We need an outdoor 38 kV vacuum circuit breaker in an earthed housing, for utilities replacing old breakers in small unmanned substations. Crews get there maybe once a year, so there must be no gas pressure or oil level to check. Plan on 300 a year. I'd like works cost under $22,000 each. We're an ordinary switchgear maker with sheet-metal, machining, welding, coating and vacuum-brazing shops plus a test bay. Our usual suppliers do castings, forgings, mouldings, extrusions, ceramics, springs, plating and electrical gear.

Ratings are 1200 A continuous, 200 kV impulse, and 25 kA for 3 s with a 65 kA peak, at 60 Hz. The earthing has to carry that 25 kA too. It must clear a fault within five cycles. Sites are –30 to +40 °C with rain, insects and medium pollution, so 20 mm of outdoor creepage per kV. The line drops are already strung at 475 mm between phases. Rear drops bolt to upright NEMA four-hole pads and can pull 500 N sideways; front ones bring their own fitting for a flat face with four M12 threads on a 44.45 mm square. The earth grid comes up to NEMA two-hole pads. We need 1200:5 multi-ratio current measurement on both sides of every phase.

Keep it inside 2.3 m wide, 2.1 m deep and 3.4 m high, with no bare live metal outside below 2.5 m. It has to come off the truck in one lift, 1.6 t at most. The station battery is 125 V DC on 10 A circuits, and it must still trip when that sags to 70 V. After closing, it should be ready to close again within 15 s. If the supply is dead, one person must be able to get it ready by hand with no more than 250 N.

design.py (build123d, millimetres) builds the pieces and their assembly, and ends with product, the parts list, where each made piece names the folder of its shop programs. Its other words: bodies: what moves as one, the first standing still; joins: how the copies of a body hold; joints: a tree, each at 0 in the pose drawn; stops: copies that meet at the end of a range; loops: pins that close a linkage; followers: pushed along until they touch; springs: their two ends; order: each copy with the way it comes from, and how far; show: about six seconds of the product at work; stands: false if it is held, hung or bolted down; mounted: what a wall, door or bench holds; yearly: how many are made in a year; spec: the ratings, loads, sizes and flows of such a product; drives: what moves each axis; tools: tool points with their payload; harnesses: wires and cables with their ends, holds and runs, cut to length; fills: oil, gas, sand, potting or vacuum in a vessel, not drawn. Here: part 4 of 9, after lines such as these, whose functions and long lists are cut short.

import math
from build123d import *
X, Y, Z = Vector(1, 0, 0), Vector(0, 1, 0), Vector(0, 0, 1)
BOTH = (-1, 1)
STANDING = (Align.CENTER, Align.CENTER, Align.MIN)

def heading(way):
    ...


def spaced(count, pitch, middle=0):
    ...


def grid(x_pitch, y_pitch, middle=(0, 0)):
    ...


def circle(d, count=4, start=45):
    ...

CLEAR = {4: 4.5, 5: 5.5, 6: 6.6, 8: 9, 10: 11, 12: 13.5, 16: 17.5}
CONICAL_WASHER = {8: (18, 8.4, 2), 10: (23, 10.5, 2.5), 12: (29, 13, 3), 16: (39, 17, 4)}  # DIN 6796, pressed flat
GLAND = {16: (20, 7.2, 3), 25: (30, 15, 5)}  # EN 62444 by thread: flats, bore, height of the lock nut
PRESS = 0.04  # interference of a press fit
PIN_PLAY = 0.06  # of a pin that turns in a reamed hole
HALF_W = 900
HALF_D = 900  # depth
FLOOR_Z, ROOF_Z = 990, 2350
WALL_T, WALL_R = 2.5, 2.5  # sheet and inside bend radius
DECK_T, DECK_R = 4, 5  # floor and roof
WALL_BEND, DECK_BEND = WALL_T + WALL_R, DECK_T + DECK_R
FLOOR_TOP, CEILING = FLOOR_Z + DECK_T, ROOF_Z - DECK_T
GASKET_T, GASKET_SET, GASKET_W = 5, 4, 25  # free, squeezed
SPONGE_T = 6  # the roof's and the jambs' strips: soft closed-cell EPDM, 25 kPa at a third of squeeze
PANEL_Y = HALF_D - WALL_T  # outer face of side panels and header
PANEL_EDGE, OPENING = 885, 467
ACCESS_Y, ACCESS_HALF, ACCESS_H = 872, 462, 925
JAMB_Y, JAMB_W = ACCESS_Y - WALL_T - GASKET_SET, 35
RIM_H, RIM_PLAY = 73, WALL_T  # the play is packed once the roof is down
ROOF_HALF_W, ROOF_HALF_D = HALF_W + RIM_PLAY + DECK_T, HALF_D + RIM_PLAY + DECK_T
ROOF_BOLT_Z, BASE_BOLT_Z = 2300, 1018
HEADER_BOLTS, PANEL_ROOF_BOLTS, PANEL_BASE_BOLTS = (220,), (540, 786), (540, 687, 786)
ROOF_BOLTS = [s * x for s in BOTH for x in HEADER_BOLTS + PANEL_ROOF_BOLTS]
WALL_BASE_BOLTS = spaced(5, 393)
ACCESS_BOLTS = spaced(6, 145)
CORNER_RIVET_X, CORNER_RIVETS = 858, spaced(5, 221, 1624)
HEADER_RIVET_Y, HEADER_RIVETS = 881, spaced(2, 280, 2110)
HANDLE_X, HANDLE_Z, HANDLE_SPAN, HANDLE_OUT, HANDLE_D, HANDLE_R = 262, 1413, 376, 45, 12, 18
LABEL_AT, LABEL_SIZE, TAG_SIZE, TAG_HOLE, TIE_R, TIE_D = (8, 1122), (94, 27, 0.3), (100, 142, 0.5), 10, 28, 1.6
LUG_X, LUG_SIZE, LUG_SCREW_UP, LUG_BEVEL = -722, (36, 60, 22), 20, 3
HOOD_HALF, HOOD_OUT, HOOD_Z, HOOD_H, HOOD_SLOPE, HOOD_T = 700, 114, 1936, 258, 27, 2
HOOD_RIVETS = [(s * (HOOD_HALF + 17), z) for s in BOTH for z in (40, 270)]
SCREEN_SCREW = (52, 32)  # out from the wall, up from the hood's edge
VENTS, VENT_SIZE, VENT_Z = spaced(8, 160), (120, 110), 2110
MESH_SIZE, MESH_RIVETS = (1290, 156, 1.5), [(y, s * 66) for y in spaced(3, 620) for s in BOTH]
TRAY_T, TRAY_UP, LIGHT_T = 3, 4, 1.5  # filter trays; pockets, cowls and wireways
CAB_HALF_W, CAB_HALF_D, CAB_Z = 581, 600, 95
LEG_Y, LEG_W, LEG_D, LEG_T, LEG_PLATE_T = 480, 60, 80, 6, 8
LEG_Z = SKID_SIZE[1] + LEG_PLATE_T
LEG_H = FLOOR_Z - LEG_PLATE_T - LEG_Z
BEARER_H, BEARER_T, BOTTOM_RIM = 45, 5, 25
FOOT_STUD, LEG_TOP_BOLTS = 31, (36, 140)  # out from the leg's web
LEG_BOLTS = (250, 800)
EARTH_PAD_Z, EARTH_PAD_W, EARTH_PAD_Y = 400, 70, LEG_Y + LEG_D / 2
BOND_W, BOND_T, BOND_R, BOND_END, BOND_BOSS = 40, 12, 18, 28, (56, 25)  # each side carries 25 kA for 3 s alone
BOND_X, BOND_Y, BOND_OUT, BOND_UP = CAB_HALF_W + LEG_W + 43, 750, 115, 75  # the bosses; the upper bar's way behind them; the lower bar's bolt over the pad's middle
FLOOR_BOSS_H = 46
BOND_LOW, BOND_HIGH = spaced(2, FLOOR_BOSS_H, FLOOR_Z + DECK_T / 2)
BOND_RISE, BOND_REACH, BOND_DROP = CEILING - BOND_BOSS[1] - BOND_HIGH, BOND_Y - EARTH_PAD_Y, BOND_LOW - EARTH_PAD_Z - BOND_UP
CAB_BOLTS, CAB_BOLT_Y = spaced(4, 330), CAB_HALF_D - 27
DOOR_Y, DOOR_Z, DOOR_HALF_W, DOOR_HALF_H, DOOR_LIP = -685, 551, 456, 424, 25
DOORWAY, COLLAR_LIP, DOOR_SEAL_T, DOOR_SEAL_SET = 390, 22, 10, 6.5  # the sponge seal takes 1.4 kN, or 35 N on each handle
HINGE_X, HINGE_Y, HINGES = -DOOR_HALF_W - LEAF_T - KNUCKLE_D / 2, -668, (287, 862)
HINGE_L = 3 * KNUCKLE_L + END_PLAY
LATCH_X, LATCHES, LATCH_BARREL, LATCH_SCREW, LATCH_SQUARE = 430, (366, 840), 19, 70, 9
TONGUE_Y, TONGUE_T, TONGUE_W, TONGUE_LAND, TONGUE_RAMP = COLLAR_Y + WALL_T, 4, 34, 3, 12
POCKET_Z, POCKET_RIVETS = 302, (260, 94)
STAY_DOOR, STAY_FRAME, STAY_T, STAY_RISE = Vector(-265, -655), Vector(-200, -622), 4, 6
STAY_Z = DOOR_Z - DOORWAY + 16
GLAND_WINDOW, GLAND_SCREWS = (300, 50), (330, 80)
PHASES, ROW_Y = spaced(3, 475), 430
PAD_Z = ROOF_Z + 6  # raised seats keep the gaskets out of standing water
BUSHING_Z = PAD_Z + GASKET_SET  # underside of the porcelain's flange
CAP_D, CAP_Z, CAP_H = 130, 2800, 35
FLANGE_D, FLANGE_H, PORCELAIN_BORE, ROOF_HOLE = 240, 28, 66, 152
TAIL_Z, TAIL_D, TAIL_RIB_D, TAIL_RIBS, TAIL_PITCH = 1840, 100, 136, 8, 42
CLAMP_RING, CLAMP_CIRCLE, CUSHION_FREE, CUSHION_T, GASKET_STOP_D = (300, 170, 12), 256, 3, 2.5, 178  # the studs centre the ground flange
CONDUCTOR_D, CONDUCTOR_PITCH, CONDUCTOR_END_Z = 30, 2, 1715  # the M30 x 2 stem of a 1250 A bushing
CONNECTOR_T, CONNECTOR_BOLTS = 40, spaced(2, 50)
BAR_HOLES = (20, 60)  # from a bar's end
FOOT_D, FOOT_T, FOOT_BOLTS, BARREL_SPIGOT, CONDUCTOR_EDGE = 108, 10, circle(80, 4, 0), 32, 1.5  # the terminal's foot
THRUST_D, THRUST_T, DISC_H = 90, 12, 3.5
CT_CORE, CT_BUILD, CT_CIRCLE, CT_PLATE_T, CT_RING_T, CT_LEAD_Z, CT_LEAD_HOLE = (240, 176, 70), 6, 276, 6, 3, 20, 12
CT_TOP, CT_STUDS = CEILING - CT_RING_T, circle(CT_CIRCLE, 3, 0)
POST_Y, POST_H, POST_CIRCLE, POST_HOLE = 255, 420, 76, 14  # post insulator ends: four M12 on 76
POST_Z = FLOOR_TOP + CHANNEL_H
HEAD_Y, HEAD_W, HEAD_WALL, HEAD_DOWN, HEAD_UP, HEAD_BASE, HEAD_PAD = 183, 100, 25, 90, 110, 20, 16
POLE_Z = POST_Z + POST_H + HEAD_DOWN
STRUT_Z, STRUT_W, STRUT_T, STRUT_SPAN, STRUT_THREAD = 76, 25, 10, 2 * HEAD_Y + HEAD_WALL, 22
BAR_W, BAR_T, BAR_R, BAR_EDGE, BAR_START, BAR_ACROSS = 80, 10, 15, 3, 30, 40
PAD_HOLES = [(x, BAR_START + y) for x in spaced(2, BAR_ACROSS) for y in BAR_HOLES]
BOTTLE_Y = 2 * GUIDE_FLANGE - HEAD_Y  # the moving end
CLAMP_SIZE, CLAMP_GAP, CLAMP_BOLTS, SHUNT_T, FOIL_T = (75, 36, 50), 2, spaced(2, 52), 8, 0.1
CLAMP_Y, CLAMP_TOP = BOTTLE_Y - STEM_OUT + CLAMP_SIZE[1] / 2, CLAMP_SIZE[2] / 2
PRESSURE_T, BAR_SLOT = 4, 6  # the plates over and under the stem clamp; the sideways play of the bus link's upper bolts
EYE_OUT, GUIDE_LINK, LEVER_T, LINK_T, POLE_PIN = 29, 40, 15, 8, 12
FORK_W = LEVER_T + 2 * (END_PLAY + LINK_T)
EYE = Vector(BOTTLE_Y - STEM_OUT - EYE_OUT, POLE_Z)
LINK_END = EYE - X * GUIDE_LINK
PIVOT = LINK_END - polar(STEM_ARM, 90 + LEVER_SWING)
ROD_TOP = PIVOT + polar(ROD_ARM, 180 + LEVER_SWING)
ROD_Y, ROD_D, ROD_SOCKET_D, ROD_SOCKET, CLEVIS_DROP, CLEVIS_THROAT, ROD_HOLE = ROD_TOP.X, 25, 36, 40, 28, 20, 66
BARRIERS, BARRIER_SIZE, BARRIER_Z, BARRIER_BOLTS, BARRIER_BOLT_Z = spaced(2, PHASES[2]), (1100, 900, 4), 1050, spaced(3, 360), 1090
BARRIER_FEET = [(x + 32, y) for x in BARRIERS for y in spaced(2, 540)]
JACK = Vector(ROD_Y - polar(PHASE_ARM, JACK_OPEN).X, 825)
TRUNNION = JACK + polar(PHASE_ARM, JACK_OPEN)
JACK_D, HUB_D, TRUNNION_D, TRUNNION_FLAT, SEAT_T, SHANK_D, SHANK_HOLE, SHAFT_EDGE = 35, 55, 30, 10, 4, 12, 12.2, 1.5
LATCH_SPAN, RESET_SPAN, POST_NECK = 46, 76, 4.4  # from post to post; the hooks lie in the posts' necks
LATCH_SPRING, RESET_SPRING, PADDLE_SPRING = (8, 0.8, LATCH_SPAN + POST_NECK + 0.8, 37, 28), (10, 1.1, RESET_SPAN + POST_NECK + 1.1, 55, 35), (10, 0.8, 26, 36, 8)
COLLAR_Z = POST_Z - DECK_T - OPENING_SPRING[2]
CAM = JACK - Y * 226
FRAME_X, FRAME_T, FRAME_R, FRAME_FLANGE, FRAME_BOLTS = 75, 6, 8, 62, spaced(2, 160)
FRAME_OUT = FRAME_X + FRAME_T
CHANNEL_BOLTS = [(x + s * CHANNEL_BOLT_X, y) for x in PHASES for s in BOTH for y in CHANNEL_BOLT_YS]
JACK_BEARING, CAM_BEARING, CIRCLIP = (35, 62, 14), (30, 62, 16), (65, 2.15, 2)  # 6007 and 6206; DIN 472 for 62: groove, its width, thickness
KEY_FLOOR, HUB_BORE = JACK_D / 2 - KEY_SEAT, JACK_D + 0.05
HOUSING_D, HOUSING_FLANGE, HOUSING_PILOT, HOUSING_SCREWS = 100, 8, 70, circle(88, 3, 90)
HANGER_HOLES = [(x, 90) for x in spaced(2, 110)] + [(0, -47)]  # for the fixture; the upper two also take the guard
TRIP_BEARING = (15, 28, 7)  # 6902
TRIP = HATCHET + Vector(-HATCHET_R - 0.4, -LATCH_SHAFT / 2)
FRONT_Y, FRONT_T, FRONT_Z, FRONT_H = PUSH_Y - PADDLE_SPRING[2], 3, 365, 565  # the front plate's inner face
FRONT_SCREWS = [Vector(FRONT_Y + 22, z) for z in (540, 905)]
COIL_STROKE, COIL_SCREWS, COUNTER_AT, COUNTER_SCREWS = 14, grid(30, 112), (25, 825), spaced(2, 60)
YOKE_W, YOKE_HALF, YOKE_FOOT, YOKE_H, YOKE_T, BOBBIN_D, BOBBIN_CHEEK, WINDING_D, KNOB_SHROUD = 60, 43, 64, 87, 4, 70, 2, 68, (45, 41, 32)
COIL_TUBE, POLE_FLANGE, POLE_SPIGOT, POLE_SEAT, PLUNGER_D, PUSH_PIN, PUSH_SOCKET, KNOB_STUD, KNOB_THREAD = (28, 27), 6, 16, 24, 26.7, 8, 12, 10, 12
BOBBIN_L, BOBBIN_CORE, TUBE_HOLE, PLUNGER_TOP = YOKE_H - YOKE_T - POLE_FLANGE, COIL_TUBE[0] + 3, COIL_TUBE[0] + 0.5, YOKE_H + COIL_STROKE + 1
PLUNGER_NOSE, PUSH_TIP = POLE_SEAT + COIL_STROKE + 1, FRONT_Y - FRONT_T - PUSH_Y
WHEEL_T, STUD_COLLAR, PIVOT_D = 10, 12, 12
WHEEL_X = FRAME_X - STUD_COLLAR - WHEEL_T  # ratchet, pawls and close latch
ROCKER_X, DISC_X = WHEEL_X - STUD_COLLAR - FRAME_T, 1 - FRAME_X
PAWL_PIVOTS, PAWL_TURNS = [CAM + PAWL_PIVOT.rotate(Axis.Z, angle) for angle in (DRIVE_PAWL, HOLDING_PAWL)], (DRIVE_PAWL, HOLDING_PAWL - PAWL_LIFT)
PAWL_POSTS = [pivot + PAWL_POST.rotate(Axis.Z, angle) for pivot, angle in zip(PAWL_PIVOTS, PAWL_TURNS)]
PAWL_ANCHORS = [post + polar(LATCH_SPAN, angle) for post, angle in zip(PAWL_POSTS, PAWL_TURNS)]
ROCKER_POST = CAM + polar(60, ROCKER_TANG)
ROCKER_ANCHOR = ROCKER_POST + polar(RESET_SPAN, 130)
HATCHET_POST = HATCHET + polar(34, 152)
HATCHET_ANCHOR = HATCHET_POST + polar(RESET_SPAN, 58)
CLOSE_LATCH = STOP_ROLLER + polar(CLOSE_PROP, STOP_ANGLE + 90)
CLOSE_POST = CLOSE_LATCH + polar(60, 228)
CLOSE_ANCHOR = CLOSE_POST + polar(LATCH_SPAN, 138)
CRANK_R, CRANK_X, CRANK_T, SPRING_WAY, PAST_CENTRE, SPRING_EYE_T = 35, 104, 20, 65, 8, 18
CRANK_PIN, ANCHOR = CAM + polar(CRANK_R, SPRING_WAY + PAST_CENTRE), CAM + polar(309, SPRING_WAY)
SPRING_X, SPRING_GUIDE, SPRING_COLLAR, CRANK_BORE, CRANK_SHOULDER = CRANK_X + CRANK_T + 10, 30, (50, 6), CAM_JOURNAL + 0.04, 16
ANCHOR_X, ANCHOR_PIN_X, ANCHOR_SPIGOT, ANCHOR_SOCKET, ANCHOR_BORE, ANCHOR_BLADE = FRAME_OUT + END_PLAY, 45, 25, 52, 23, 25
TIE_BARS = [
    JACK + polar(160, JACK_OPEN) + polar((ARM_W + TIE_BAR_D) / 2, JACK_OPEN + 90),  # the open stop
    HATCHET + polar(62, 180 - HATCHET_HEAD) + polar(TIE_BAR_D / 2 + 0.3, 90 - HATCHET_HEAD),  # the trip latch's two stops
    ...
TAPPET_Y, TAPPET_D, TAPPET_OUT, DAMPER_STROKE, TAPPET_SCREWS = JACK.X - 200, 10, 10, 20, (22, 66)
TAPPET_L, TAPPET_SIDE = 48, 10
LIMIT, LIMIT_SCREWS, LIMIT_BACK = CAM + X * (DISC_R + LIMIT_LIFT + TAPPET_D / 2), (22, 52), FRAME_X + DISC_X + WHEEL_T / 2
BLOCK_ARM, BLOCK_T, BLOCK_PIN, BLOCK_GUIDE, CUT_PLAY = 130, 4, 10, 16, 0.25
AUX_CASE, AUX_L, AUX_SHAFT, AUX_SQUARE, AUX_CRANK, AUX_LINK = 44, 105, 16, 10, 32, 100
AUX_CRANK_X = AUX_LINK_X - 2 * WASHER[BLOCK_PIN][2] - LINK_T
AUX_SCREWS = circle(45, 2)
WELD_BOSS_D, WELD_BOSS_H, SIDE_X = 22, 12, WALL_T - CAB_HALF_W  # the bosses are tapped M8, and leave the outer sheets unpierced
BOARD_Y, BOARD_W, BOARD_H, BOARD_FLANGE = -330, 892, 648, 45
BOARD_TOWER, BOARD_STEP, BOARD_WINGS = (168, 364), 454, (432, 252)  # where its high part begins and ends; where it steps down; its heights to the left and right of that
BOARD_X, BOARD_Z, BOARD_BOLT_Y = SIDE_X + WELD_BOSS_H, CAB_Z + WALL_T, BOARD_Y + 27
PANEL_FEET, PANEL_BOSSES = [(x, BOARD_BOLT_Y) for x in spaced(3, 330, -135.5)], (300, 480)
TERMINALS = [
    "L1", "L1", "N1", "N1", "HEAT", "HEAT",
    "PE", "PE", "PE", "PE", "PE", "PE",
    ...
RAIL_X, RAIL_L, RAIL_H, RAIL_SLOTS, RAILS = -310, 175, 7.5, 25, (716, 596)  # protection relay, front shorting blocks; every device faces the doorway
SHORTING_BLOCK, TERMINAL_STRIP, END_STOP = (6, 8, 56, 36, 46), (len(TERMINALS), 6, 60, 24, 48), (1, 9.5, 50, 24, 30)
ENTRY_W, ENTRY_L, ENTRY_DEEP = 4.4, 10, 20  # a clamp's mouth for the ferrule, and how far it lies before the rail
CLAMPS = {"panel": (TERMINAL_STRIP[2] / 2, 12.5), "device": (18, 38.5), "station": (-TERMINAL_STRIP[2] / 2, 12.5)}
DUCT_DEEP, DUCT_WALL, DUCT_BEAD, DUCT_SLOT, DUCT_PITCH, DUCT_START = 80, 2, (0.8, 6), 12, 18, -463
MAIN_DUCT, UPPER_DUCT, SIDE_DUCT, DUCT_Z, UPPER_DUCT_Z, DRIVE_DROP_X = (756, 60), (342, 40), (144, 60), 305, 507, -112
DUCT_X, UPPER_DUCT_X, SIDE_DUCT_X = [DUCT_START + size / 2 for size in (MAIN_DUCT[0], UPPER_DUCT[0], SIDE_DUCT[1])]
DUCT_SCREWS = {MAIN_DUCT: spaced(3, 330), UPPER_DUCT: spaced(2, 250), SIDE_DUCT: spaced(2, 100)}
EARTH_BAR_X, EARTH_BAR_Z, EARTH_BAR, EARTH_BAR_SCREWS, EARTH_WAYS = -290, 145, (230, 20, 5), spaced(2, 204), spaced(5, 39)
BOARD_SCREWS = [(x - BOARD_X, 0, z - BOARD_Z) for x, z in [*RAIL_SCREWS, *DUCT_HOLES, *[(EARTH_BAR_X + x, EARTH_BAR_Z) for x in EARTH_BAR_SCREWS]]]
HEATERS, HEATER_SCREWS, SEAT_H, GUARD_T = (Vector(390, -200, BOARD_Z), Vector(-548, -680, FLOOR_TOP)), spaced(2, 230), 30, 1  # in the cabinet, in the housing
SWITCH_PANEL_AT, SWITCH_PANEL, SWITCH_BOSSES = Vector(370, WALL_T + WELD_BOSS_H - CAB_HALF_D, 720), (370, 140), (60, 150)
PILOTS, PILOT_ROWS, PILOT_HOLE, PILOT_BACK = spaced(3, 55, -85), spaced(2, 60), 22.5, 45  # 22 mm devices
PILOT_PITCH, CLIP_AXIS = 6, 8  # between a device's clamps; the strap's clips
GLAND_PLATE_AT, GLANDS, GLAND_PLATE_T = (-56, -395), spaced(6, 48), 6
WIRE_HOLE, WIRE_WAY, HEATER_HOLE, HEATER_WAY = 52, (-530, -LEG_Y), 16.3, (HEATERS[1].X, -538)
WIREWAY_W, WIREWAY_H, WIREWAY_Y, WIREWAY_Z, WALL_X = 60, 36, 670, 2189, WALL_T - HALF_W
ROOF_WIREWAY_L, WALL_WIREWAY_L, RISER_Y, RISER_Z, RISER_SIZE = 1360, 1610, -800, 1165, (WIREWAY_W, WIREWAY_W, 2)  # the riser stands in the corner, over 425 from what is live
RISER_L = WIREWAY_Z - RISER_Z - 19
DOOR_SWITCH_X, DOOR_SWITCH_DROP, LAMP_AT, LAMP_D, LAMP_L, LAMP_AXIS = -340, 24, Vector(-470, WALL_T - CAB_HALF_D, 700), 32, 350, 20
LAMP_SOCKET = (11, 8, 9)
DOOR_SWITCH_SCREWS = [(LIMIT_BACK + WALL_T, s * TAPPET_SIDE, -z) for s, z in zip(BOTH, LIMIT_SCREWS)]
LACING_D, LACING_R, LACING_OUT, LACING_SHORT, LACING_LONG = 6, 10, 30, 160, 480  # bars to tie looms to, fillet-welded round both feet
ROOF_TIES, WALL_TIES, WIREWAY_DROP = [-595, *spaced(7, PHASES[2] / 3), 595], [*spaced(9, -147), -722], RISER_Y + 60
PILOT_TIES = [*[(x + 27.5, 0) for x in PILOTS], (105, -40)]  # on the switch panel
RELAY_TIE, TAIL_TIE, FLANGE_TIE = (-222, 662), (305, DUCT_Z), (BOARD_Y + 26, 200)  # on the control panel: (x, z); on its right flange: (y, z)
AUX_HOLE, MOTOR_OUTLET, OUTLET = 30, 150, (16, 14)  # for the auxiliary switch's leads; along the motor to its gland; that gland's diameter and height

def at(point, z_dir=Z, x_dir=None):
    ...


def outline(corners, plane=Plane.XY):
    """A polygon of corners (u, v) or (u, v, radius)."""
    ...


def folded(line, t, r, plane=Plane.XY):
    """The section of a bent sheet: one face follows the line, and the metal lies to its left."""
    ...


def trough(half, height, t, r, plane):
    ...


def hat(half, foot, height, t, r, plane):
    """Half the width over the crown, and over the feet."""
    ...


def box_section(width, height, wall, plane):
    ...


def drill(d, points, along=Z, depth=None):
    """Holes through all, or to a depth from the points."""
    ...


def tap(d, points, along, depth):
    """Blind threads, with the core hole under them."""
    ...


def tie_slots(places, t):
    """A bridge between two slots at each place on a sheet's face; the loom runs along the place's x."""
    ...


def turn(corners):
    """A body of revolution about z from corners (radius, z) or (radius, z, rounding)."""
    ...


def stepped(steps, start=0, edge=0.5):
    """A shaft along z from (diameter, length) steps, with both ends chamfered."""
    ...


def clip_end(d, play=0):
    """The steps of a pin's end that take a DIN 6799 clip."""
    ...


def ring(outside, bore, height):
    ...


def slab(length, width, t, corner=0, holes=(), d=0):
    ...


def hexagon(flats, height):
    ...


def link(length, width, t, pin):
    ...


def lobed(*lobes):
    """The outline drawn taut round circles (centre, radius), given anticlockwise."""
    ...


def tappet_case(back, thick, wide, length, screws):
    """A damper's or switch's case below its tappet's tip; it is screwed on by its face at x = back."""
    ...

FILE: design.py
def make_aux_switch():
    """A rotary switch; z = 0 on the left plate. Its make contacts close in the last 15 of its 90 degrees, once the main contacts touch."""
    with BuildPart() as piece:
        add(slab(AUX_CASE, AUX_CASE, AUX_L, 4))
        drill(AUX_SHAFT + 0.1, [(0, 0, AUX_L)], depth=30)
        drill(5, AUX_SCREWS, depth=12)
    return piece.part


def make_aux_shaft():
    """z = 0 on the shoulder under its square."""
    inside, square = FRAME_X + AUX_CRANK_X - AUX_L + 29.9, LINK_T + 0.15
    with BuildPart() as piece:
        stepped([(AUX_SHAFT, inside), (AUX_SQUARE - PIN_PLAY, square), *clip_end(AUX_SQUARE, PIN_PLAY)], -inside)
        add(slab(AUX_SQUARE, AUX_SQUARE, square, 1.5))
    return piece.part


def make_aux_crank():
    with BuildPart() as piece:
        extrude(lobed((Vector(), 14), (X * AUX_CRANK, 12)), LINK_T)
        with BuildSketch():
            RectangleRounded(AUX_SQUARE + CUT_PLAY, AUX_SQUARE + CUT_PLAY, 1)
        extrude(amount=LINK_T, mode=Mode.SUBTRACT)
        drill(BLOCK_PIN, [(AUX_CRANK, 0)])
    return piece.part


def make_aux_link():
    return link(AUX_LINK, 20, BLOCK_T, BLOCK_PIN)


def make_limit_switch():
    return tappet_case(LIMIT_BACK, 20, 32, 52, LIMIT_SCREWS)


def make_tappet():
    r = TAPPET_D / 2
    with BuildPart() as piece:
        turn([(0, -TAPPET_L), (r, -TAPPET_L), (r, r, r - 0.1), (0, r)])
    return piece.part


def make_counter():
    with BuildPart() as piece:
        with BuildSketch():
            RectangleRounded(48, 74, 4)
        extrude(amount=3)
        Box(48, 36, 45, align=STANDING)
        with Locations((0, 0, 45)):
            Box(34, 10, 3, mode=Mode.SUBTRACT)
        drill(CLEAR[5], [(0, y) for y in COUNTER_SCREWS])
    return piece.part


# ---------------------------------------------------------------- close and trip coils
# z = 0 on the front plate, +z toward the door. The flux runs through pole, front plate, yoke and plunger: 10200 ampere-turns in the close coil at 125 V, and in the trip coil at 70 V.
# The trip shaft turns in ball bearings and breaks away under 42 N at a friction of 0.15, 55 N at 0.2, or 110 N when dry; at 70 V the trip coil starts with 200 N.
def make_coil_yoke():
    with BuildPart() as piece:
        extrude(hat(YOKE_HALF, YOKE_FOOT, YOKE_H, YOKE_T, YOKE_T, Plane.YZ), YOKE_W / 2, both=True)
        drill(TUBE_HOLE, [(0, 0)])
        drill(CLEAR[5], COIL_SCREWS)
    return piece.part


def make_knob_shroud():  # stands proud of the knob, so that only a finger works it
    return ring(*KNOB_SHROUD)


def make_coil_pole():
    """Its 90 degree cone ends the plunger's stroke, and its bore guides the push pin."""
    bore, core, spigot, flange = PUSH_PIN / 2, COIL_TUBE[1] / 2 - 0.05, POLE_SPIGOT / 2, YOKE_W / 2
    cone = core - 0.5 - bore
    with BuildPart() as piece:
        turn([(bore, -FRONT_T), (spigot, -FRONT_T), (spigot, 0), (flange, 0), (flange, POLE_FLANGE), (core, POLE_FLANGE), (core, POLE_SEAT + cone),
              (bore + cone, POLE_SEAT + cone), (bore, POLE_SEAT)])
    return piece.part


def make_coil_tube():  # guides the plunger, and keeps it off the yoke
    return ring(*COIL_TUBE, YOKE_H - POLE_FLANGE)


def make_coil_bobbin():
    with BuildPart() as piece:
        Cylinder(BOBBIN_CORE / 2, BOBBIN_L, align=STANDING)
        with Locations((0, 0, 0), (0, 0, BOBBIN_L - BOBBIN_CHEEK)):
            Cylinder(BOBBIN_D / 2, BOBBIN_CHEEK, align=STANDING)
        Hole(TUBE_HOLE / 2)
    return piece.part


def make_coil_winding():  # the first is the close coil's, the second the trip coil's; only their wire and turns differ
    return ring(WINDING_D, BOBBIN_CORE, BOBBIN_L - 2 * BOBBIN_CHEEK)


def make_coil_plunger():
    nose, r = PUSH_PIN / 2 + 1, PLUNGER_D / 2
    with BuildPart() as piece:
        turn([(0, PLUNGER_NOSE), (nose, PLUNGER_NOSE), (r, PLUNGER_NOSE + r - nose), (r, PLUNGER_TOP - 0.5), (r - 0.5, PLUNGER_TOP), (0, PLUNGER_TOP)])
        drill(PUSH_PIN - PRESS, [(0, 0, PLUNGER_NOSE)], depth=PUSH_SOCKET)
        drill(PUSH_PIN - 0.2, [(0, 0, PLUNGER_NOSE)], depth=PUSH_SOCKET + 1)
        tap(6, [(0, 0, PLUNGER_TOP)], Z, KNOB_THREAD)
    return piece.part


def make_push_pin(shank=PUSH_PIN - PIN_PLAY):
    """Not magnetic, and pressed into the plunger. Its clip rests against the pole when the coil is off."""
    groove, r = clip_end(PUSH_PIN)[0], shank / 2
    with BuildPart() as piece:
        stepped([(shank, -PUSH_TIP - r - FRONT_T - groove[1]), groove, (shank, FRONT_T + PLUNGER_NOSE), (PUSH_PIN, PUSH_SOCKET)], PUSH_TIP + r)
        turn([(0, PUSH_TIP), (r, PUSH_TIP, r - 0.1), (r, PUSH_TIP + shank), (0, PUSH_TIP + shank)])
    return piece.part


def make_coil_knob():  # mushroom knob with an M6 stud, to close or trip by hand
    with BuildPart() as piece:
        turn([(0, -KNOB_STUD), (3, -KNOB_STUD), (3, 0), (8, 0), (8, 6, 3), (16, 9, 1.5), (16, 16, 5), (0, 16)])
    return piece.part

# ---------------------------------------------------------------- controls
def make_control_panel():
    """Its face on y = 0; bolted to the cabinet's left wall and bottom. It is low under the drive, and under the left phase guard, which comes off downward."""
    (start, end), (left, right), relief = BOARD_TOWER, BOARD_WINGS, 12
    face = [(relief, 30), (BOARD_W - relief, 30), (BOARD_W - relief, right), (BOARD_STEP - relief, right, 5), (BOARD_STEP - relief, left), (end - relief, left, 5), (end - relief, BOARD_H),
            (start, BOARD_H, 5), (start, left, 5), (relief, left)]
    with BuildPart() as piece:
        extrude(outline(face, Plane.XZ), WALL_T, dir=Y)
        extrude(folded([(0, BOARD_FLANGE), (0, 0), (2 * relief, 0)], WALL_T, WALL_R, Plane.XY.offset(30)), left - 30, dir=Z)
        for x, low, high in ((BOARD_W, 30, right), (BOARD_STEP, right + relief, left), (end, left + relief, BOARD_H)):
            extrude(folded([(x - 2 * relief, 0), (x, 0), (x, BOARD_FLANGE)], WALL_T, WALL_R, Plane.XY.offset(low)), high - low, dir=Z)
        extrude(folded([(0, 40), (0, 0), (BOARD_FLANGE, 0)], WALL_T, WALL_R, Plane.YZ.offset(relief)), BOARD_W - 2 * relief, dir=X)
        drill(CLEAR[8], [(x - BOARD_X, y - BOARD_Y) for x, y in PANEL_FEET])
        drill(CLEAR[8], [(0, BOARD_BOLT_Y - BOARD_Y, z - BOARD_Z) for z in PANEL_BOSSES], X, 10)
        drill(5, BOARD_SCREWS, Y)
        tie_slots([at((x - BOARD_X, 0, z - BOARD_Z), -Y, along) for (x, z), along in ((RELAY_TIE, Z), (TAIL_TIE, X))], WALL_T)
        tie_slots([at((BOARD_W, FLANGE_TIE[0] - BOARD_Y, FLANGE_TIE[1] - BOARD_Z), X, Z)], WALL_T)
    return piece.part


def make_weld_boss():
    with BuildPart() as piece:
        stepped([(WELD_BOSS_D, WELD_BOSS_H)])
        drill(8, [(0, 0)])
    return piece.part


def make_rail(length):  # EN 60715 hat rail 35 x 7.5
    half = [(13.5, 0), (13.5, 6.5), (17.5, 6.5), (17.5, 7.5), (12.5, 7.5), (12.5, 1)]
    with BuildPart() as piece:
        extrude(outline(half + [(-u, v) for u, v in reversed(half)], Plane.YZ), length / 2, both=True)
        with BuildSketch(), GridLocations(RAIL_SLOTS, 0, length // RAIL_SLOTS, 1):
            SlotOverall(15, 5.3)
        extrude(amount=1, mode=Mode.SUBTRACT)
    return piece.part


def rail_body(length, corners):
    """A case with an EN 60715 foot, from the corners of its upper half; z = 0 on the rail's lips."""
    half = [(17.65, 0), (17.65, -1.2), (15.5, -1.2), (17.65, -4), *corners]
    extrude(outline(half + [(-u, v) for u, v in reversed(half)], Plane.YZ), length / 2, both=True)


def clamp_mouths(points):
    with Locations(*points):
        Box(ENTRY_W, 2 * ENTRY_L, ENTRY_W, mode=Mode.SUBTRACT)


def make_rail_device(ways, pitch, high, shoulder, nose, wired=True):
    """Each way has a screw clamp above and below."""
    half = [(high / 2, -4), (high / 2, shoulder), (high / 4, shoulder), (high / 4, nose)]
    with BuildPart() as piece:
        rail_body(ways * pitch, half)
        drill(4, [(x, s * 0.375 * high, shoulder) for s in BOTH for x in spaced(ways, pitch)], depth=5)
        if wired:
            clamp_mouths([(x, s * high / 2, ENTRY_DEEP) for s in BOTH for x in spaced(ways, pitch)])
    return piece.part


def make_terminal_strip():
    """Three-conductor spring-cage terminals; plug-in bridges join the neighbours of one net."""
    (ways, pitch, high, shoulder, nose), tier = TERMINAL_STRIP, CLAMPS["device"][0]
    half, places = [(high / 2, -4), (high / 2, shoulder), (tier, shoulder), (tier, nose)], spaced(ways, pitch)
    with BuildPart() as piece:
        rail_body(ways * pitch, half)
        with Locations(*[(x, up, deep) for x in places for up, deep in ((high / 2 - 6, shoulder), (tier - 6, nose), (6 - high / 2, shoulder))]):
            Box(4, 2.5, 10, mode=Mode.SUBTRACT)  # for the blade that opens a clamp
        clamp_mouths([(x, *clamp) for x in places for clamp in CLAMPS.values()])
        with Locations(*[(x + pitch / 2, 0, nose) for x, net, neighbour in zip(places, TERMINALS, TERMINALS[1:]) if net and net == neighbour]):
            Box(pitch + 4, 4, 2, align=STANDING)
    return piece.part


def make_duct(size, gaps=()):
    """A bead on the fingers holds the cover. Fingers are broken out where a loom enters: (side, from x, to x)."""
    (length, wide), (barb, bead), deep = size, DUCT_BEAD, DUCT_DEEP
    half = [(wide / 2, 0), (wide / 2, deep - bead), (wide / 2 + barb, deep - bead), (wide / 2 + barb, deep - 2), (wide / 2, deep), (wide / 2 - DUCT_WALL, deep),
            (wide / 2 - DUCT_WALL, DUCT_WALL)]
    with BuildPart() as piece:
        extrude(outline(half + [(-u, v) for u, v in reversed(half)], Plane.YZ), length / 2, both=True)
        with Locations(*[(x, 0, DUCT_WALL) for x in spaced(length // DUCT_PITCH, DUCT_PITCH)]):
            Box(DUCT_SLOT, 2 * wide, deep - DUCT_WALL - bead - 1, align=STANDING, mode=Mode.SUBTRACT)
            Box(DUCT_SLOT / 3, 2 * wide, deep, align=STANDING, mode=Mode.SUBTRACT)
        for side, start, end in gaps:
            with Locations(((start + end) / 2, side * wide / 2, DUCT_WALL)):
                Box(end - start, 4 * DUCT_WALL, deep, align=STANDING, mode=Mode.SUBTRACT)
        drill(CLEAR[5], [(x, 0) for x in DUCT_SCREWS[size]])
    return piece.part


def make_wire_duct():
    start, drop = DUCT_START - DUCT_X, DRIVE_DROP_X - DUCT_X
    return make_duct(MAIN_DUCT, [(1, start, start + SIDE_DUCT[1]), (1, drop - DUCT_PITCH, drop + DUCT_PITCH)])


def make_upper_duct():
    start = DUCT_START - UPPER_DUCT_X
    return make_duct(UPPER_DUCT, [(-1, start, start + SIDE_DUCT[1])])


def make_duct_cover(size):
    (length, wide), (barb, bead) = size, DUCT_BEAD
    skirt = wide / 2 + barb + 0.1
    half = [(skirt, 0), (skirt, -bead), (wide / 2, -bead), (wide / 2, -bead - 2), (skirt, -bead - 4), (skirt + 1.5, -bead - 4), (skirt + 1.5, 1.5)]
    with BuildPart() as piece:
        extrude(outline(half + [(-u, v) for u, v in reversed(half)], Plane.YZ), length / 2, both=True)
    return piece.part


def lacing_bar(span):
    """Round bar along x, on two legs that stand on y = 0."""
    with BuildPart() as piece:
        with BuildLine() as path:
            FilletPolyline((-span / 2, 0), (-span / 2, LACING_OUT), (span / 2, LACING_OUT), (span / 2, 0), radius=LACING_R)
        with BuildSketch(Plane((-span / 2, 0, 0), z_dir=Y)):
            Circle(LACING_D / 2)
        sweep(path=path.line)
    return piece.part


def make_short_lacing_bar():
    return lacing_bar(LACING_SHORT)


def make_long_lacing_bar():
    return lacing_bar(LACING_LONG)


def make_earth_bar():
    with BuildPart() as piece:
        Box(*EARTH_BAR, align=STANDING)
        drill(CLEAR[5], [(x, 0) for x in EARTH_BAR_SCREWS])
        drill(5, [(x, 0) for x in EARTH_WAYS])
    return piece.part


def make_switch_panel():
    """For working the breaker on the spot; z = 0 on the weld bosses inside the cabinet's front."""
    wide, high = SWITCH_PANEL
    with BuildPart() as piece:
        extrude(trough(high / 2, 20, WALL_T, WALL_R, Plane.YZ), wide / 2, both=True)
        drill(CLEAR[8], [(x, 0) for x in SWITCH_BOSSES])
        drill(PILOT_HOLE, [(x, y) for x in PILOTS for y in PILOT_ROWS])
        tie_slots([Pos(x, -z, WALL_T) for x, z in PILOT_TIES], WALL_T)
    return piece.part


def pilot_body(clamps=2):
    """A one-piece 22 mm device with screw clamps in its back; z = 0 on the panel's face."""
    stepped([(20, PILOT_BACK - 16), (22, 16), (29.5, 8)], -PILOT_BACK, 1)
    drill(ENTRY_W, [(x, 0, -PILOT_BACK) for x in spaced(clamps, PILOT_PITCH)], depth=ENTRY_L)


def make_pilot_lamp():
    with BuildPart() as piece:
        pilot_body()
        turn([(0, 8), (12, 8), (12, 16, 6), (0, 16)])
    return piece.part


def make_push_button():
    with BuildPart() as piece:
        pilot_body()
        turn([(0, 8), (11.5, 8), (11.5, 13, 1), (0, 13)])
    return piece.part


def make_selector():
    with BuildPart() as piece:
        pilot_body(3)
        with BuildSketch():
            SlotOverall(26, 8, rotation=45)
        extrude(amount=26)
    return piece.part


def make_pilot_nut():
    with BuildPart() as piece:
        hexagon(27, 7)
        Hole(11)
    return piece.part


def make_cable_clip(d):
    with BuildPart() as piece:
        Box(25, 25, 2, align=STANDING)
        extrude(outline([(-7, 0), (7, 0), (7, CLIP_AXIS + 7, 6), (-7, CLIP_AXIS + 7, 6)], Plane.YZ), 6, both=True)
        drill(d + 0.4, [(0, 0, CLIP_AXIS)], X)
    return piece.part


def make_switch_bracket():  # hangs in the doorway, in the door switch's own axes
    with BuildPart() as piece:
        extrude(folded([(LIMIT_BACK + 25, DOOR_SWITCH_DROP), (LIMIT_BACK, DOOR_SWITCH_DROP), (LIMIT_BACK, -20)], WALL_T, WALL_R, Plane.XY.offset(-LIMIT_SCREWS[1] - 10)), 50)
        drill(CLEAR[5], DOOR_SWITCH_SCREWS, X)
    return piece.part


def make_cabinet_lamp():
    """A tube along y, on two magnet feet; the supply plugs into its lower end, the door switch into its upper end."""
    with BuildPart() as piece:
        with Locations((0, 0, LAMP_AXIS)):
            Cylinder(LAMP_D / 2, LAMP_L, rotation=(90, 0, 0))
        with GridLocations(0, LAMP_L - 50, 1, 2):
            Box(LAMP_D - 6, 30, LAMP_AXIS, align=STANDING)
        with Locations(*[(0, y, LAMP_AXIS) for y in spaced(2, LAMP_L - LAMP_SOCKET[1])]):
            Box(*LAMP_SOCKET, mode=Mode.SUBTRACT)
    return piece.part


def make_heater_seat():  # holds the heater off the paint
    half = HEATER_SCREWS[1] + 18
    with BuildPart() as piece:
        extrude(hat(half, half + 25, SEAT_H, WALL_T, WALL_R, Plane.XZ), 25, both=True)
        drill(5, [(x, 0) for x in HEATER_SCREWS])
    return piece.part


def make_heater_guard():
    """Slotted; its feet lie on the heater's ears."""
    half, wide, high = HEATER_SCREWS[1] - 9, 28, 42
    with BuildPart() as piece:
        extrude(hat(half, HEATER_SCREWS[1] + 9, high, GUARD_T, GUARD_T, Plane.XZ), wide - 2 * GUARD_T, both=True)
        extrude(folded([(wide, 12), (wide, high), (-wide, high), (-wide, 12)], GUARD_T, GUARD_T, Plane.YZ), half - 3 * GUARD_T, both=True)
        with BuildSketch(Plane.XY.offset(high)), GridLocations(12, 0, 16, 1):
            SlotOverall(36, 6, rotation=90)
        extrude(amount=-GUARD_T, mode=Mode.SUBTRACT)
        drill(CLEAR[5], [(x, 0) for x in HEATER_SCREWS])
    return piece.part


def make_heater():
    with BuildPart() as piece:
        Box(250, 38, 2, align=STANDING)
        with GridLocations(12, 0, 16, 1):
            Box(3, 38, 30, align=STANDING)
        Box(200, 26, 14, align=STANDING)
        drill(CLEAR[5], [(x, 0) for x in HEATER_SCREWS])
    return piece.part


def make_gland_plate():
    with BuildPart() as piece:
        with BuildSketch():
            RectangleRounded(GLAND_SCREWS[0] + 24, GLAND_SCREWS[1] + 24, 6)
        extrude(amount=GLAND_PLATE_T)
        drill(6, grid(*GLAND_SCREWS))
        drill(25.3, [(x, 0) for x in GLANDS])  # gland hole M25
    return piece.part


def make_gland_gasket():
    with BuildPart() as piece:
        with BuildSketch():
            RectangleRounded(GLAND_SCREWS[0] + 24, GLAND_SCREWS[1] + 24, 6)
            RectangleRounded(*GLAND_WINDOW, 3, mode=Mode.SUBTRACT)
        extrude(amount=CUSHION_FREE)
        drill(CLEAR[6], grid(*GLAND_SCREWS))
    return piece.part


def make_gland(d):
    flats, bore, _ = GLAND[d]
    with BuildPart() as piece:
        hexagon(flats, 0.8 * d)
        stepped([(d, 11), (d + 1, d + 3)], -11, 1)
        Hole(bore / 2)
    return piece.part


def make_gland_nut(d):
    with BuildPart() as piece:
        hexagon(*GLAND[d][::2])
        Hole(d / 2)
    return piece.part


def make_grommet():
    r, grip, wall, lip = WIRE_HOLE / 2, DECK_T + BEARER_T, 5, 2
    with BuildPart() as piece:
        turn([(r - wall, -3), (r + lip, -3), (r + lip, 0), (r, 0), (r, grip), (r + lip, grip), (r + lip, grip + 3), (r - wall, grip + 3)])
    return piece.part


def make_lead_bush():
    """Lines the drive plate's hole behind the auxiliary switch; z = 0 under its rim."""
    r = AUX_HOLE / 2
    with BuildPart() as piece:
        turn([(r - 2, 0.5 - FRAME_T), (r + PRESS, 0.5 - FRAME_T), (r + PRESS, 0), (r + 2, 0), (r + 2, 1.5), (r - 2, 1.5, 1.4)])
    return piece.part


# ---------------------------------------------------------------- earthed wireways for the transformers' cables
def make_roof_wireway():
    """Hangs by its high side beside a row of transformers; z = 0 under its floor."""
    half, high = WIREWAY_W / 2, CEILING - WIREWAY_Z
    with BuildPart() as piece:
        extrude(folded([(-half, WIREWAY_H), (-half, 0), (half, 0), (half, high - LIGHT_T), (half + 15, high - LIGHT_T)], LIGHT_T, LIGHT_T, Plane.YZ), ROOF_WIREWAY_L / 2, both=True)
        with BuildSketch(Plane.XZ.offset(-half)), Locations((0, (high + WIREWAY_H) / 2)), GridLocations(ROOF_WIREWAY_L / 5, 0, 5, 1):
            RectangleRounded(200, 70, 15)
        extrude(amount=LIGHT_T, mode=Mode.SUBTRACT)
        tie_slots([Pos(x, 0, LIGHT_T) for x in ROOF_TIES], LIGHT_T)
    return piece.part


def make_wall_wireway():
    """Its back on x = 0; the cables come in past the ends of its lip, and drop past the end of its floor into the riser."""
    with BuildPart() as piece:
        extrude(folded([(0, WIREWAY_H + 20), (0, 0), (WIREWAY_W - 2 * LIGHT_T, 0)], LIGHT_T, LIGHT_T, Plane.XZ), WALL_WIREWAY_L / 2, both=True)
        extrude(folded([(WIREWAY_W / 2, 0), (WIREWAY_W, 0), (WIREWAY_W, WIREWAY_H)], LIGHT_T, LIGHT_T, Plane.XZ), WIREWAY_Y - WIREWAY_W / 2, both=True)
        with BuildSketch(), Locations((10, WIREWAY_DROP)):
            RectangleRounded(WIREWAY_W, 3 * WIREWAY_W, 6, align=(Align.MIN, Align.MAX))
        extrude(amount=LIGHT_T, mode=Mode.SUBTRACT)
        tie_slots([at((WIREWAY_W / 2, y, LIGHT_T), Z, Y) for y in WALL_TIES], LIGHT_T)
        drill(16, [(0, y, HOOD_Z + z - WIREWAY_Z) for y, z in HOOD_RIVETS[1::2]], X)
    return piece.part


def make_riser():
    with BuildPart() as piece:
        extrude(box_section(*RISER_SIZE, Plane.XY), RISER_L)
    return piece.part


def make_riser_bush():
    """An open insert that covers the riser's sawn end; z = 0 under its rim."""
    wide, _, wall = RISER_SIZE
    with BuildPart() as piece:
        add(slab(wide, wide, 3, 1.5 * wall))
        with Locations((0, 0, -12)):
            add(slab(wide - 2 * wall + PRESS, wide - 2 * wall + PRESS, 12, wall))
        with Locations((0, 0, -12)):
            add(slab(wide - 4 * wall, wide - 4 * wall, 15, 2 * wall), mode=Mode.SUBTRACT)
        fillet(piece.faces().sort_by(Axis.Z)[-1].inner_wires()[0].edges(), 2.5)
    return piece.part


# ---------------------------------------------------------------- places
HALF_TURN = Rot(0, 0, 180)


def twice(places):
    """The places, and the same turned to the opposite side."""
    return list(places) + [HALF_TURN * place for place in places]


def raised(places, height):
    return [place * Pos(0, 0, height) for place in places]


def behind(places, grip):
    """Where the nuts sit for bolts at these places."""
    return [place * Pos(0, 0, -grip) * Rot(180, 0, 0) for place in places]


legs = twice([Pos(CAB_HALF_W, s * LEG_Y, LEG_Z) for s in BOTH])
gussets = twice([at((CAB_HALF_W + LEG_W, s * (LEG_Y + (LEG_D - LEG_T) / 2), LEG_Z + LEG_H), -Y) for s in BOTH])
earth_pads = [at((s * (CAB_HALF_W + LEG_W + EARTH_PAD_W / 2), EARTH_PAD_Y + (s - 1) * LEG_T / 2, EARTH_PAD_Z), -s * Y, s * X) for s in (1, -1)]
floor_bosses = [Pos(s * BOND_X, BOND_Y, BOND_LOW) for s in BOTH]
roof_bosses = raised(floor_bosses, FLOOR_BOSS_H + BOND_RISE)
earth_plates = [Pos(s * BOND_X, BOND_Y, z) for z in (FLOOR_TOP, ROOF_Z) for s in BOTH]
pad_bond_bolts = [at((s * BOND_X, EARTH_PAD_Y - LEG_T, EARTH_PAD_Z + BOND_UP), -Y) for s in BOTH]
bond_washers = raised(floor_bosses, FLOOR_BOSS_H + BOND_T) + behind(roof_bosses + floor_bosses, BOND_T) + behind(pad_bond_bolts, LEG_T + BOND_T)
bond_bolts, bond_nuts = [raised(washers, CONICAL_WASHER[12][2]) for washers in (bond_washers[:6], bond_washers[6:])]
foot_studs = [leg * Pos(FOOT_STUD, 0, -LEG_PLATE_T) for leg in legs]
leg_bolts = [leg * at((LEG_T, 0, z - LEG_Z), X) for leg in legs for z in LEG_BOLTS]
leg_nuts = behind(leg_bolts, LEG_T + WALL_T)
bearer_bolts = [leg * Pos(x, 0, FLOOR_TOP + BEARER_T - LEG_Z) for leg in legs for x in LEG_TOP_BOLTS]
bearer_nuts = behind(bearer_bolts, BEARER_T + DECK_T + LEG_PLATE_T)
cabinet_bolts = twice([Pos(x, -CAB_BOLT_Y, FLOOR_TOP) for x in CAB_BOLTS])
cabinet_nuts = behind(cabinet_bolts, DECK_T + WALL_T)
collars = [at((0, -CAB_HALF_D, DOOR_Z), -Y) * Rot(0, 0, 90 * k) * Pos(0, DOORWAY) for k in range(4)]
hinge_feet = [Pos(HINGE_X, HINGE_Y, z - HINGE_L / 2) for z in HINGES]
latches = [at((LATCH_X, DOOR_Y, z), -Y) for z in LATCHES]
latch_screws = behind([latch * Pos(0, -LATCH_SCREW) for latch in latches], WALL_T)
tongue_screws = behind(latches, TONGUE_Y - DOOR_Y + TONGUE_T)
pocket_rivets = [at((x, DOOR_Y, z), -Y) for x, z in grid(*POCKET_RIVETS, (0, POCKET_Z))]
stay_pins = [Pos(p + Z * STAY_Z) for p in (STAY_DOOR, STAY_FRAME)]

corner_rivets = twice([at((s * CORNER_RIVET_X, -HALF_D, z), -Y) for s in BOTH for z in CORNER_RIVETS])
header_rivets = twice([at((s * (OPENING - WALL_T), -HEADER_RIVET_Y, z), -s * X) for s in BOTH for z in HEADER_RIVETS])
base_bolts = twice([at((s * x, -PANEL_Y, BASE_BOLT_Z), -Y) for s in BOTH for x in PANEL_BASE_BOLTS] + [at((HALF_W, y, BASE_BOLT_Z), X) for y in WALL_BASE_BOLTS])
base_nuts = behind(base_bolts, WALL_T + DECK_T)
rim_fronts = twice([at((x, -ROOF_HALF_D, ROOF_BOLT_Z), -Y) for x in ROOF_BOLTS])
rim_sides = twice([at((ROOF_HALF_W, y, ROOF_BOLT_Z), X) for y in ROOF_BOLTS])
roof_bolts = rim_fronts + rim_sides
roof_nuts = behind(rim_fronts, DECK_T + RIM_PLAY + 2 * WALL_T) + behind(rim_sides, DECK_T + RIM_PLAY + WALL_T)
access_bolts = twice([at((x, -ACCESS_Y, BASE_BOLT_Z), -Y) for x in ACCESS_BOLTS])
handles = twice([at((s * HANDLE_X, -ACCESS_Y, HANDLE_Z), X, Z) for s in BOTH])
handle_roses = [handle * at((s * HANDLE_SPAN / 2, 0, 0), Y) for handle in handles for s in BOTH]
jamb_gaskets = twice([at((s * (OPENING - JAMB_W + GASKET_W / 2 + 2), -JAMB_Y, FLOOR_Z + (ACCESS_H - WALL_BEND) / 2), -Y, Z) for s in BOTH])
roof_gaskets = [Rot(0, 0, 90 * k) * Pos(GASKET_W / 2, WALL_BEND + GASKET_W / 2 - PANEL_Y, CEILING - SPONGE_T) for k in range(4)]
rim_packings = twice([at((0, -PANEL_Y, ROOF_BOLT_Z), -Y), at((0, -HALF_D, ROOF_BOLT_Z), -Y), at((HALF_W, 0, ROOF_BOLT_Z), X)])
hoods = twice([Pos(HALF_W, 0, HOOD_Z)])
hood_lids = [hood * Pos(0, 0, HOOD_H + HOOD_OUT * math.tan(math.radians(HOOD_SLOPE))) * Rot(0, HOOD_SLOPE, 0) for hood in hoods]
hood_rivets = [hood * at((HOOD_T, y, z), X) for hood in hoods for y, z in HOOD_RIVETS]
vent_screens = twice([at((HALF_W, 0, VENT_Z), X)])
screen_rivets = [screen * Pos(*p, MESH_SIZE[2]) for screen in vent_screens for p in MESH_RIVETS]
filter_trays = [hood * Pos(HOOD_OUT / 2, 0, TRAY_UP) for hood in hoods]
filter_screws = [hood * at((SCREEN_SCREW[0], s * HOOD_HALF, SCREEN_SCREW[1]), s * Y) for hood in hoods for s in BOTH]
earth_lugs = twice([at((LUG_X, -PANEL_Y, BASE_BOLT_Z), -Y)])
lug_bolts = behind(earth_lugs, WALL_T + DECK_T)
lug_screws = [lug * at((-LUG_SIZE[0] / 2 - 6, LUG_SCREW_UP, LUG_SIZE[2] / 2), -X) for lug in earth_lugs]
tie_centre = Vector(HANDLE_X, -ACCESS_Y - 24, HANDLE_Z - HANDLE_SPAN / 2 + (HANDLE_D + TIE_D) / 2 - TIE_R)
tag = at(tie_centre - Z * (TIE_R + (TAG_HOLE - TIE_D) / 2 - 0.1), -Y) * Rot(0, 0, 4) * Pos(0, 14 - TAG_SIZE[1] / 2, -0.25)

bushings = [Pos(x, s * ROW_Y) for s in BOTH for x in PHASES]
terminals = raised(bushings[3:], CAP_Z + CAP_H)
terminal_bolts = [terminal * Pos(p + Z * FOOT_T) for terminal in terminals for p in FOOT_BOLTS]
clamp_studs = [bushing * Pos(p + Z * PAD_Z) for bushing in bushings for p in circle(CLAMP_CIRCLE)]
clamp_halves = [bushing * Pos(0, 0, BUSHING_Z + FLANGE_H) * Rot(0, 0, angle) for angle in (180, 0) for bushing in bushings]
clamp_nuts = raised(clamp_studs, GASKET_SET + FLANGE_H + CUSHION_T + CLAMP_RING[2])
disc_seats = raised(bushings, TAIL_Z - CUSHION_T - THRUST_T - DISC_H)
ct_studs = behind([bushing * Pos(p + Z * CT_TOP) for bushing in bushings for p in CT_STUDS], 0)
ct_nuts = raised(ct_studs, CT_CORE[2] + 2 * (CT_BUILD + CT_PLATE_T))


def spot(x, point):
    return Vector(x, point.X, point.Y)


def across(x, point, angle=0):
    """A place in the linkage: the piece's z lies along x, and its x at the angle."""
    return at(spot(x, point), X) * Rot(0, 0, angle)


def between(x, start, end):
    """For a link that runs from one point toward another."""
    return across(x, start, heading(end - start))


def pointing(x, start, end, skip=0):
    """For a rod or spring whose z runs from one point toward another."""
    return at(spot(x, start), spot(0, end - start).normalized(), X) * Pos(0, 0, skip)


def outward(x, points):
    return [at(spot(s * x, point), s * X) for s in BOTH for point in points]


bottles = [at((x, BOTTLE_Y, POLE_Z), Y) for x in PHASES]
fixed_heads = [Pos(x, HEAD_Y, POLE_Z) for x in PHASES]
moving_heads = [Pos(x, -HEAD_Y, POLE_Z) * HALF_TURN for x in PHASES]
heads = [head for pair in zip(moving_heads, fixed_heads) for head in pair]
posts = [Pos(x, s * POST_Y, POST_Z) for x in PHASES for s in BOTH]
post_bolts = behind([post * Pos(p) for post in posts for p in circle(POST_CIRCLE)], DECK_T)
head_bolts = [post * Pos(p + Z * (POST_H + HEAD_BASE)) for post in posts for p in circle(POST_CIRCLE)]
struts = [at((x + s * HEAD_W / 2, 0, POLE_Z + up * STRUT_Z), s * X) for x in PHASES for s in BOTH for up in BOTH]
strut_bolts = [strut * Pos(x, 0, STRUT_T) for strut in struts for x in spaced(2, STRUT_SPAN)]
stem_washers = [head * at((0, HEAD_WALL, 0), Y) for head in fixed_heads]
pressure_plates = [Pos(x, CLAMP_Y, POLE_Z + z) for x in PHASES for z in (-CLAMP_TOP - PRESSURE_T, CLAMP_TOP + SHUNT_T)]
clamp_bolts = [at((x + side, CLAMP_Y, POLE_Z - CLAMP_TOP - PRESSURE_T), -Z) for x in PHASES for side in CLAMP_BOLTS]
stem_clamp_nuts = behind(clamp_bolts, 2 * (CLAMP_TOP + PRESSURE_T) + SHUNT_T)
shunt_bolts = [head * Pos(*p, HEAD_UP + BAR_T) for head in moving_heads for p in PAD_HOLES]
pad_bolts = [head * Pos(*p, HEAD_UP + BAR_T) for head in fixed_heads for p in PAD_HOLES]
link_bolts = [at((x + side, s * (ROW_Y + CONNECTOR_T / 2), CONDUCTOR_END_Z + z), s * Y) for s in BOTH for x in PHASES for side in CONNECTOR_BOLTS for z in BAR_HOLES]
bus_nuts = behind(shunt_bolts, BAR_T + HEAD_PAD + SHUNT_T) + behind(pad_bolts, BAR_T + HEAD_PAD) + behind(link_bolts, CONNECTOR_T + BAR_T)
pole_pins = [across(x - FORK_W / 2 - 0.15, point) for x in PHASES for point in (EYE, LINK_END, PIVOT, ROD_TOP)]
pole_clips = raised(pole_pins, FORK_W + 0.3)
rod_pins = [across(x - ROD_SOCKET_D / 2, Vector(ROD_Y, z)) for x in PHASES for z in (COLLAR_Z + ROD_SOCKET / 2, ROD_TOP.Y - CLEVIS_DROP - ROD_SOCKET / 2)]
trunnion_tops = [Pos(spot(x, TRUNNION + Y * TRUNNION_FLAT)) for x in PHASES]
hanger_holes = [(x, y) for x, y in CHANNEL_BOLTS if y < 0 and abs(x) < PHASES[2]]
hanger_bolts = [Pos(x, y, FLOOR_TOP + DECK_T) for x, y in hanger_holes]
channel_bolts = [Pos(x, y, FLOOR_TOP + DECK_T) for x, y in CHANNEL_BOLTS if (x, y) not in hanger_holes]
barrier_washers = [at((x - BARRIER_SIZE[2] / 2, y, BARRIER_BOLT_Z), -X) for x in BARRIERS for y in BARRIER_BOLTS]
barrier_bolts, barrier_nuts = raised(barrier_washers, 2), behind(barrier_washers, BARRIER_SIZE[2] + WALL_T)
angle_bolts = [Pos(x, y, FLOOR_TOP + WALL_T) for x, y in BARRIER_FEET]

hangers = [at(spot(s * (PHASES[2] - FRAME_X), JACK), -s * X, -s * Y) for s in BOTH]
jack_bearings = [at(spot(s * FRAME_OUT, JACK), s * X, s * Y) for s in BOTH] + raised(hangers, FRAME_T)
cam_bearings = [at(spot(s * FRAME_OUT, CAM), s * X, s * Y) for s in BOTH]
trip_bearings = outward(FRAME_OUT - TRIP_BEARING[2], [TRIP])
housing_screws = [bearing * Pos(p + Z * HOUSING_FLANGE) for bearing in jack_bearings + cam_bearings for p in HOUSING_SCREWS]
circlips = raised(jack_bearings, JACK_BEARING[2] + 0.05) + raised(cam_bearings, CAM_BEARING[2] + 0.05)

hub_keys = [at(spot(x, JACK) + Y * KEY_FLOOR, Y) for x in PHASES]
phase_guard_bolts = [hanger * Pos(*p, FRAME_T) for hanger in hangers for p in HANGER_HOLES[:2]]
tie_bolts = outward(FRAME_OUT, TIE_BARS)
front_screws = outward(FRAME_OUT + FRONT_T, FRONT_SCREWS)
cranks = [between(s * (CRANK_X + CRANK_T / 2), CAM, CRANK_PIN) for s in BOTH]
crank_pins = [crank * at((0, -25, 0), Y) for crank in cranks]
crank_screws = outward(CRANK_X + CRANK_T, [CRANK_PIN])
spring_rods = [pointing(s * SPRING_X, CRANK_PIN, ANCHOR) for s in BOTH]
spring_anchors = [between(s * ANCHOR_X, ANCHOR, CRANK_PIN) * Rot(0, 90 - 90 * s, 0) for s in BOTH]
anchor_pins = [anchor * at((0, -18, ANCHOR_PIN_X - ANCHOR_X), Y) for anchor in spring_anchors]
pivot_studs = [at(spot(ROCKER_X + FRAME_T, PAWL_PIVOTS[0]), X), at(spot(FRAME_X, PAWL_PIVOTS[1]), -X), at(spot(-FRAME_X, CLOSE_LATCH), X)]
pivot_nuts, pivot_clips = behind(pivot_studs, FRAME_T), raised(pivot_studs, STUD_COLLAR + WHEEL_T + 0.2)
INNER_LANE, OUTER_LANE, HATCHET_LANE = WHEEL_X - STUD_COLLAR / 2, FRAME_X - STUD_COLLAR / 2, -36  # where the small springs lie
hooked = [  # spring, lane, and the body and post at each end
    ("Latch spring-1", INNER_LANE, "rocker", PAWL_ANCHORS[0], "drive pawl", PAWL_POSTS[0]),
    ("Latch spring-2", OUTER_LANE, "frame", PAWL_ANCHORS[1], "holding pawl", PAWL_POSTS[1]),
    ("Latch spring-3", -OUTER_LANE, "frame", CLOSE_ANCHOR, "close latch", CLOSE_POST),
    ("Reset spring-1", INNER_LANE, "frame", ROCKER_ANCHOR, "rocker", ROCKER_POST),
    ("Reset spring-2", HATCHET_LANE, "frame", HATCHET_ANCHOR, "trip latch", HATCHET_POST),
]
small_springs = [pointing(lane, start, end, -(POST_NECK + spring[1]) / 2) * Rot(0, 0, 90) for (_, lane, _, start, _, end), spring in zip(hooked, 3 * [LATCH_SPRING] + 2 * [RESET_SPRING])]
spring_posts = [at(spot(lane, point), way * X) for (_, lane, _, start, _, end), ways in zip(hooked, ((1, -1), (-1, 1), (1, -1), (-1, 1), (1, -1))) for point, way in zip((start, end), ways)]
short_posts, long_posts = spring_posts[:6] + spring_posts[7:8], spring_posts[6:7] + spring_posts[8:]
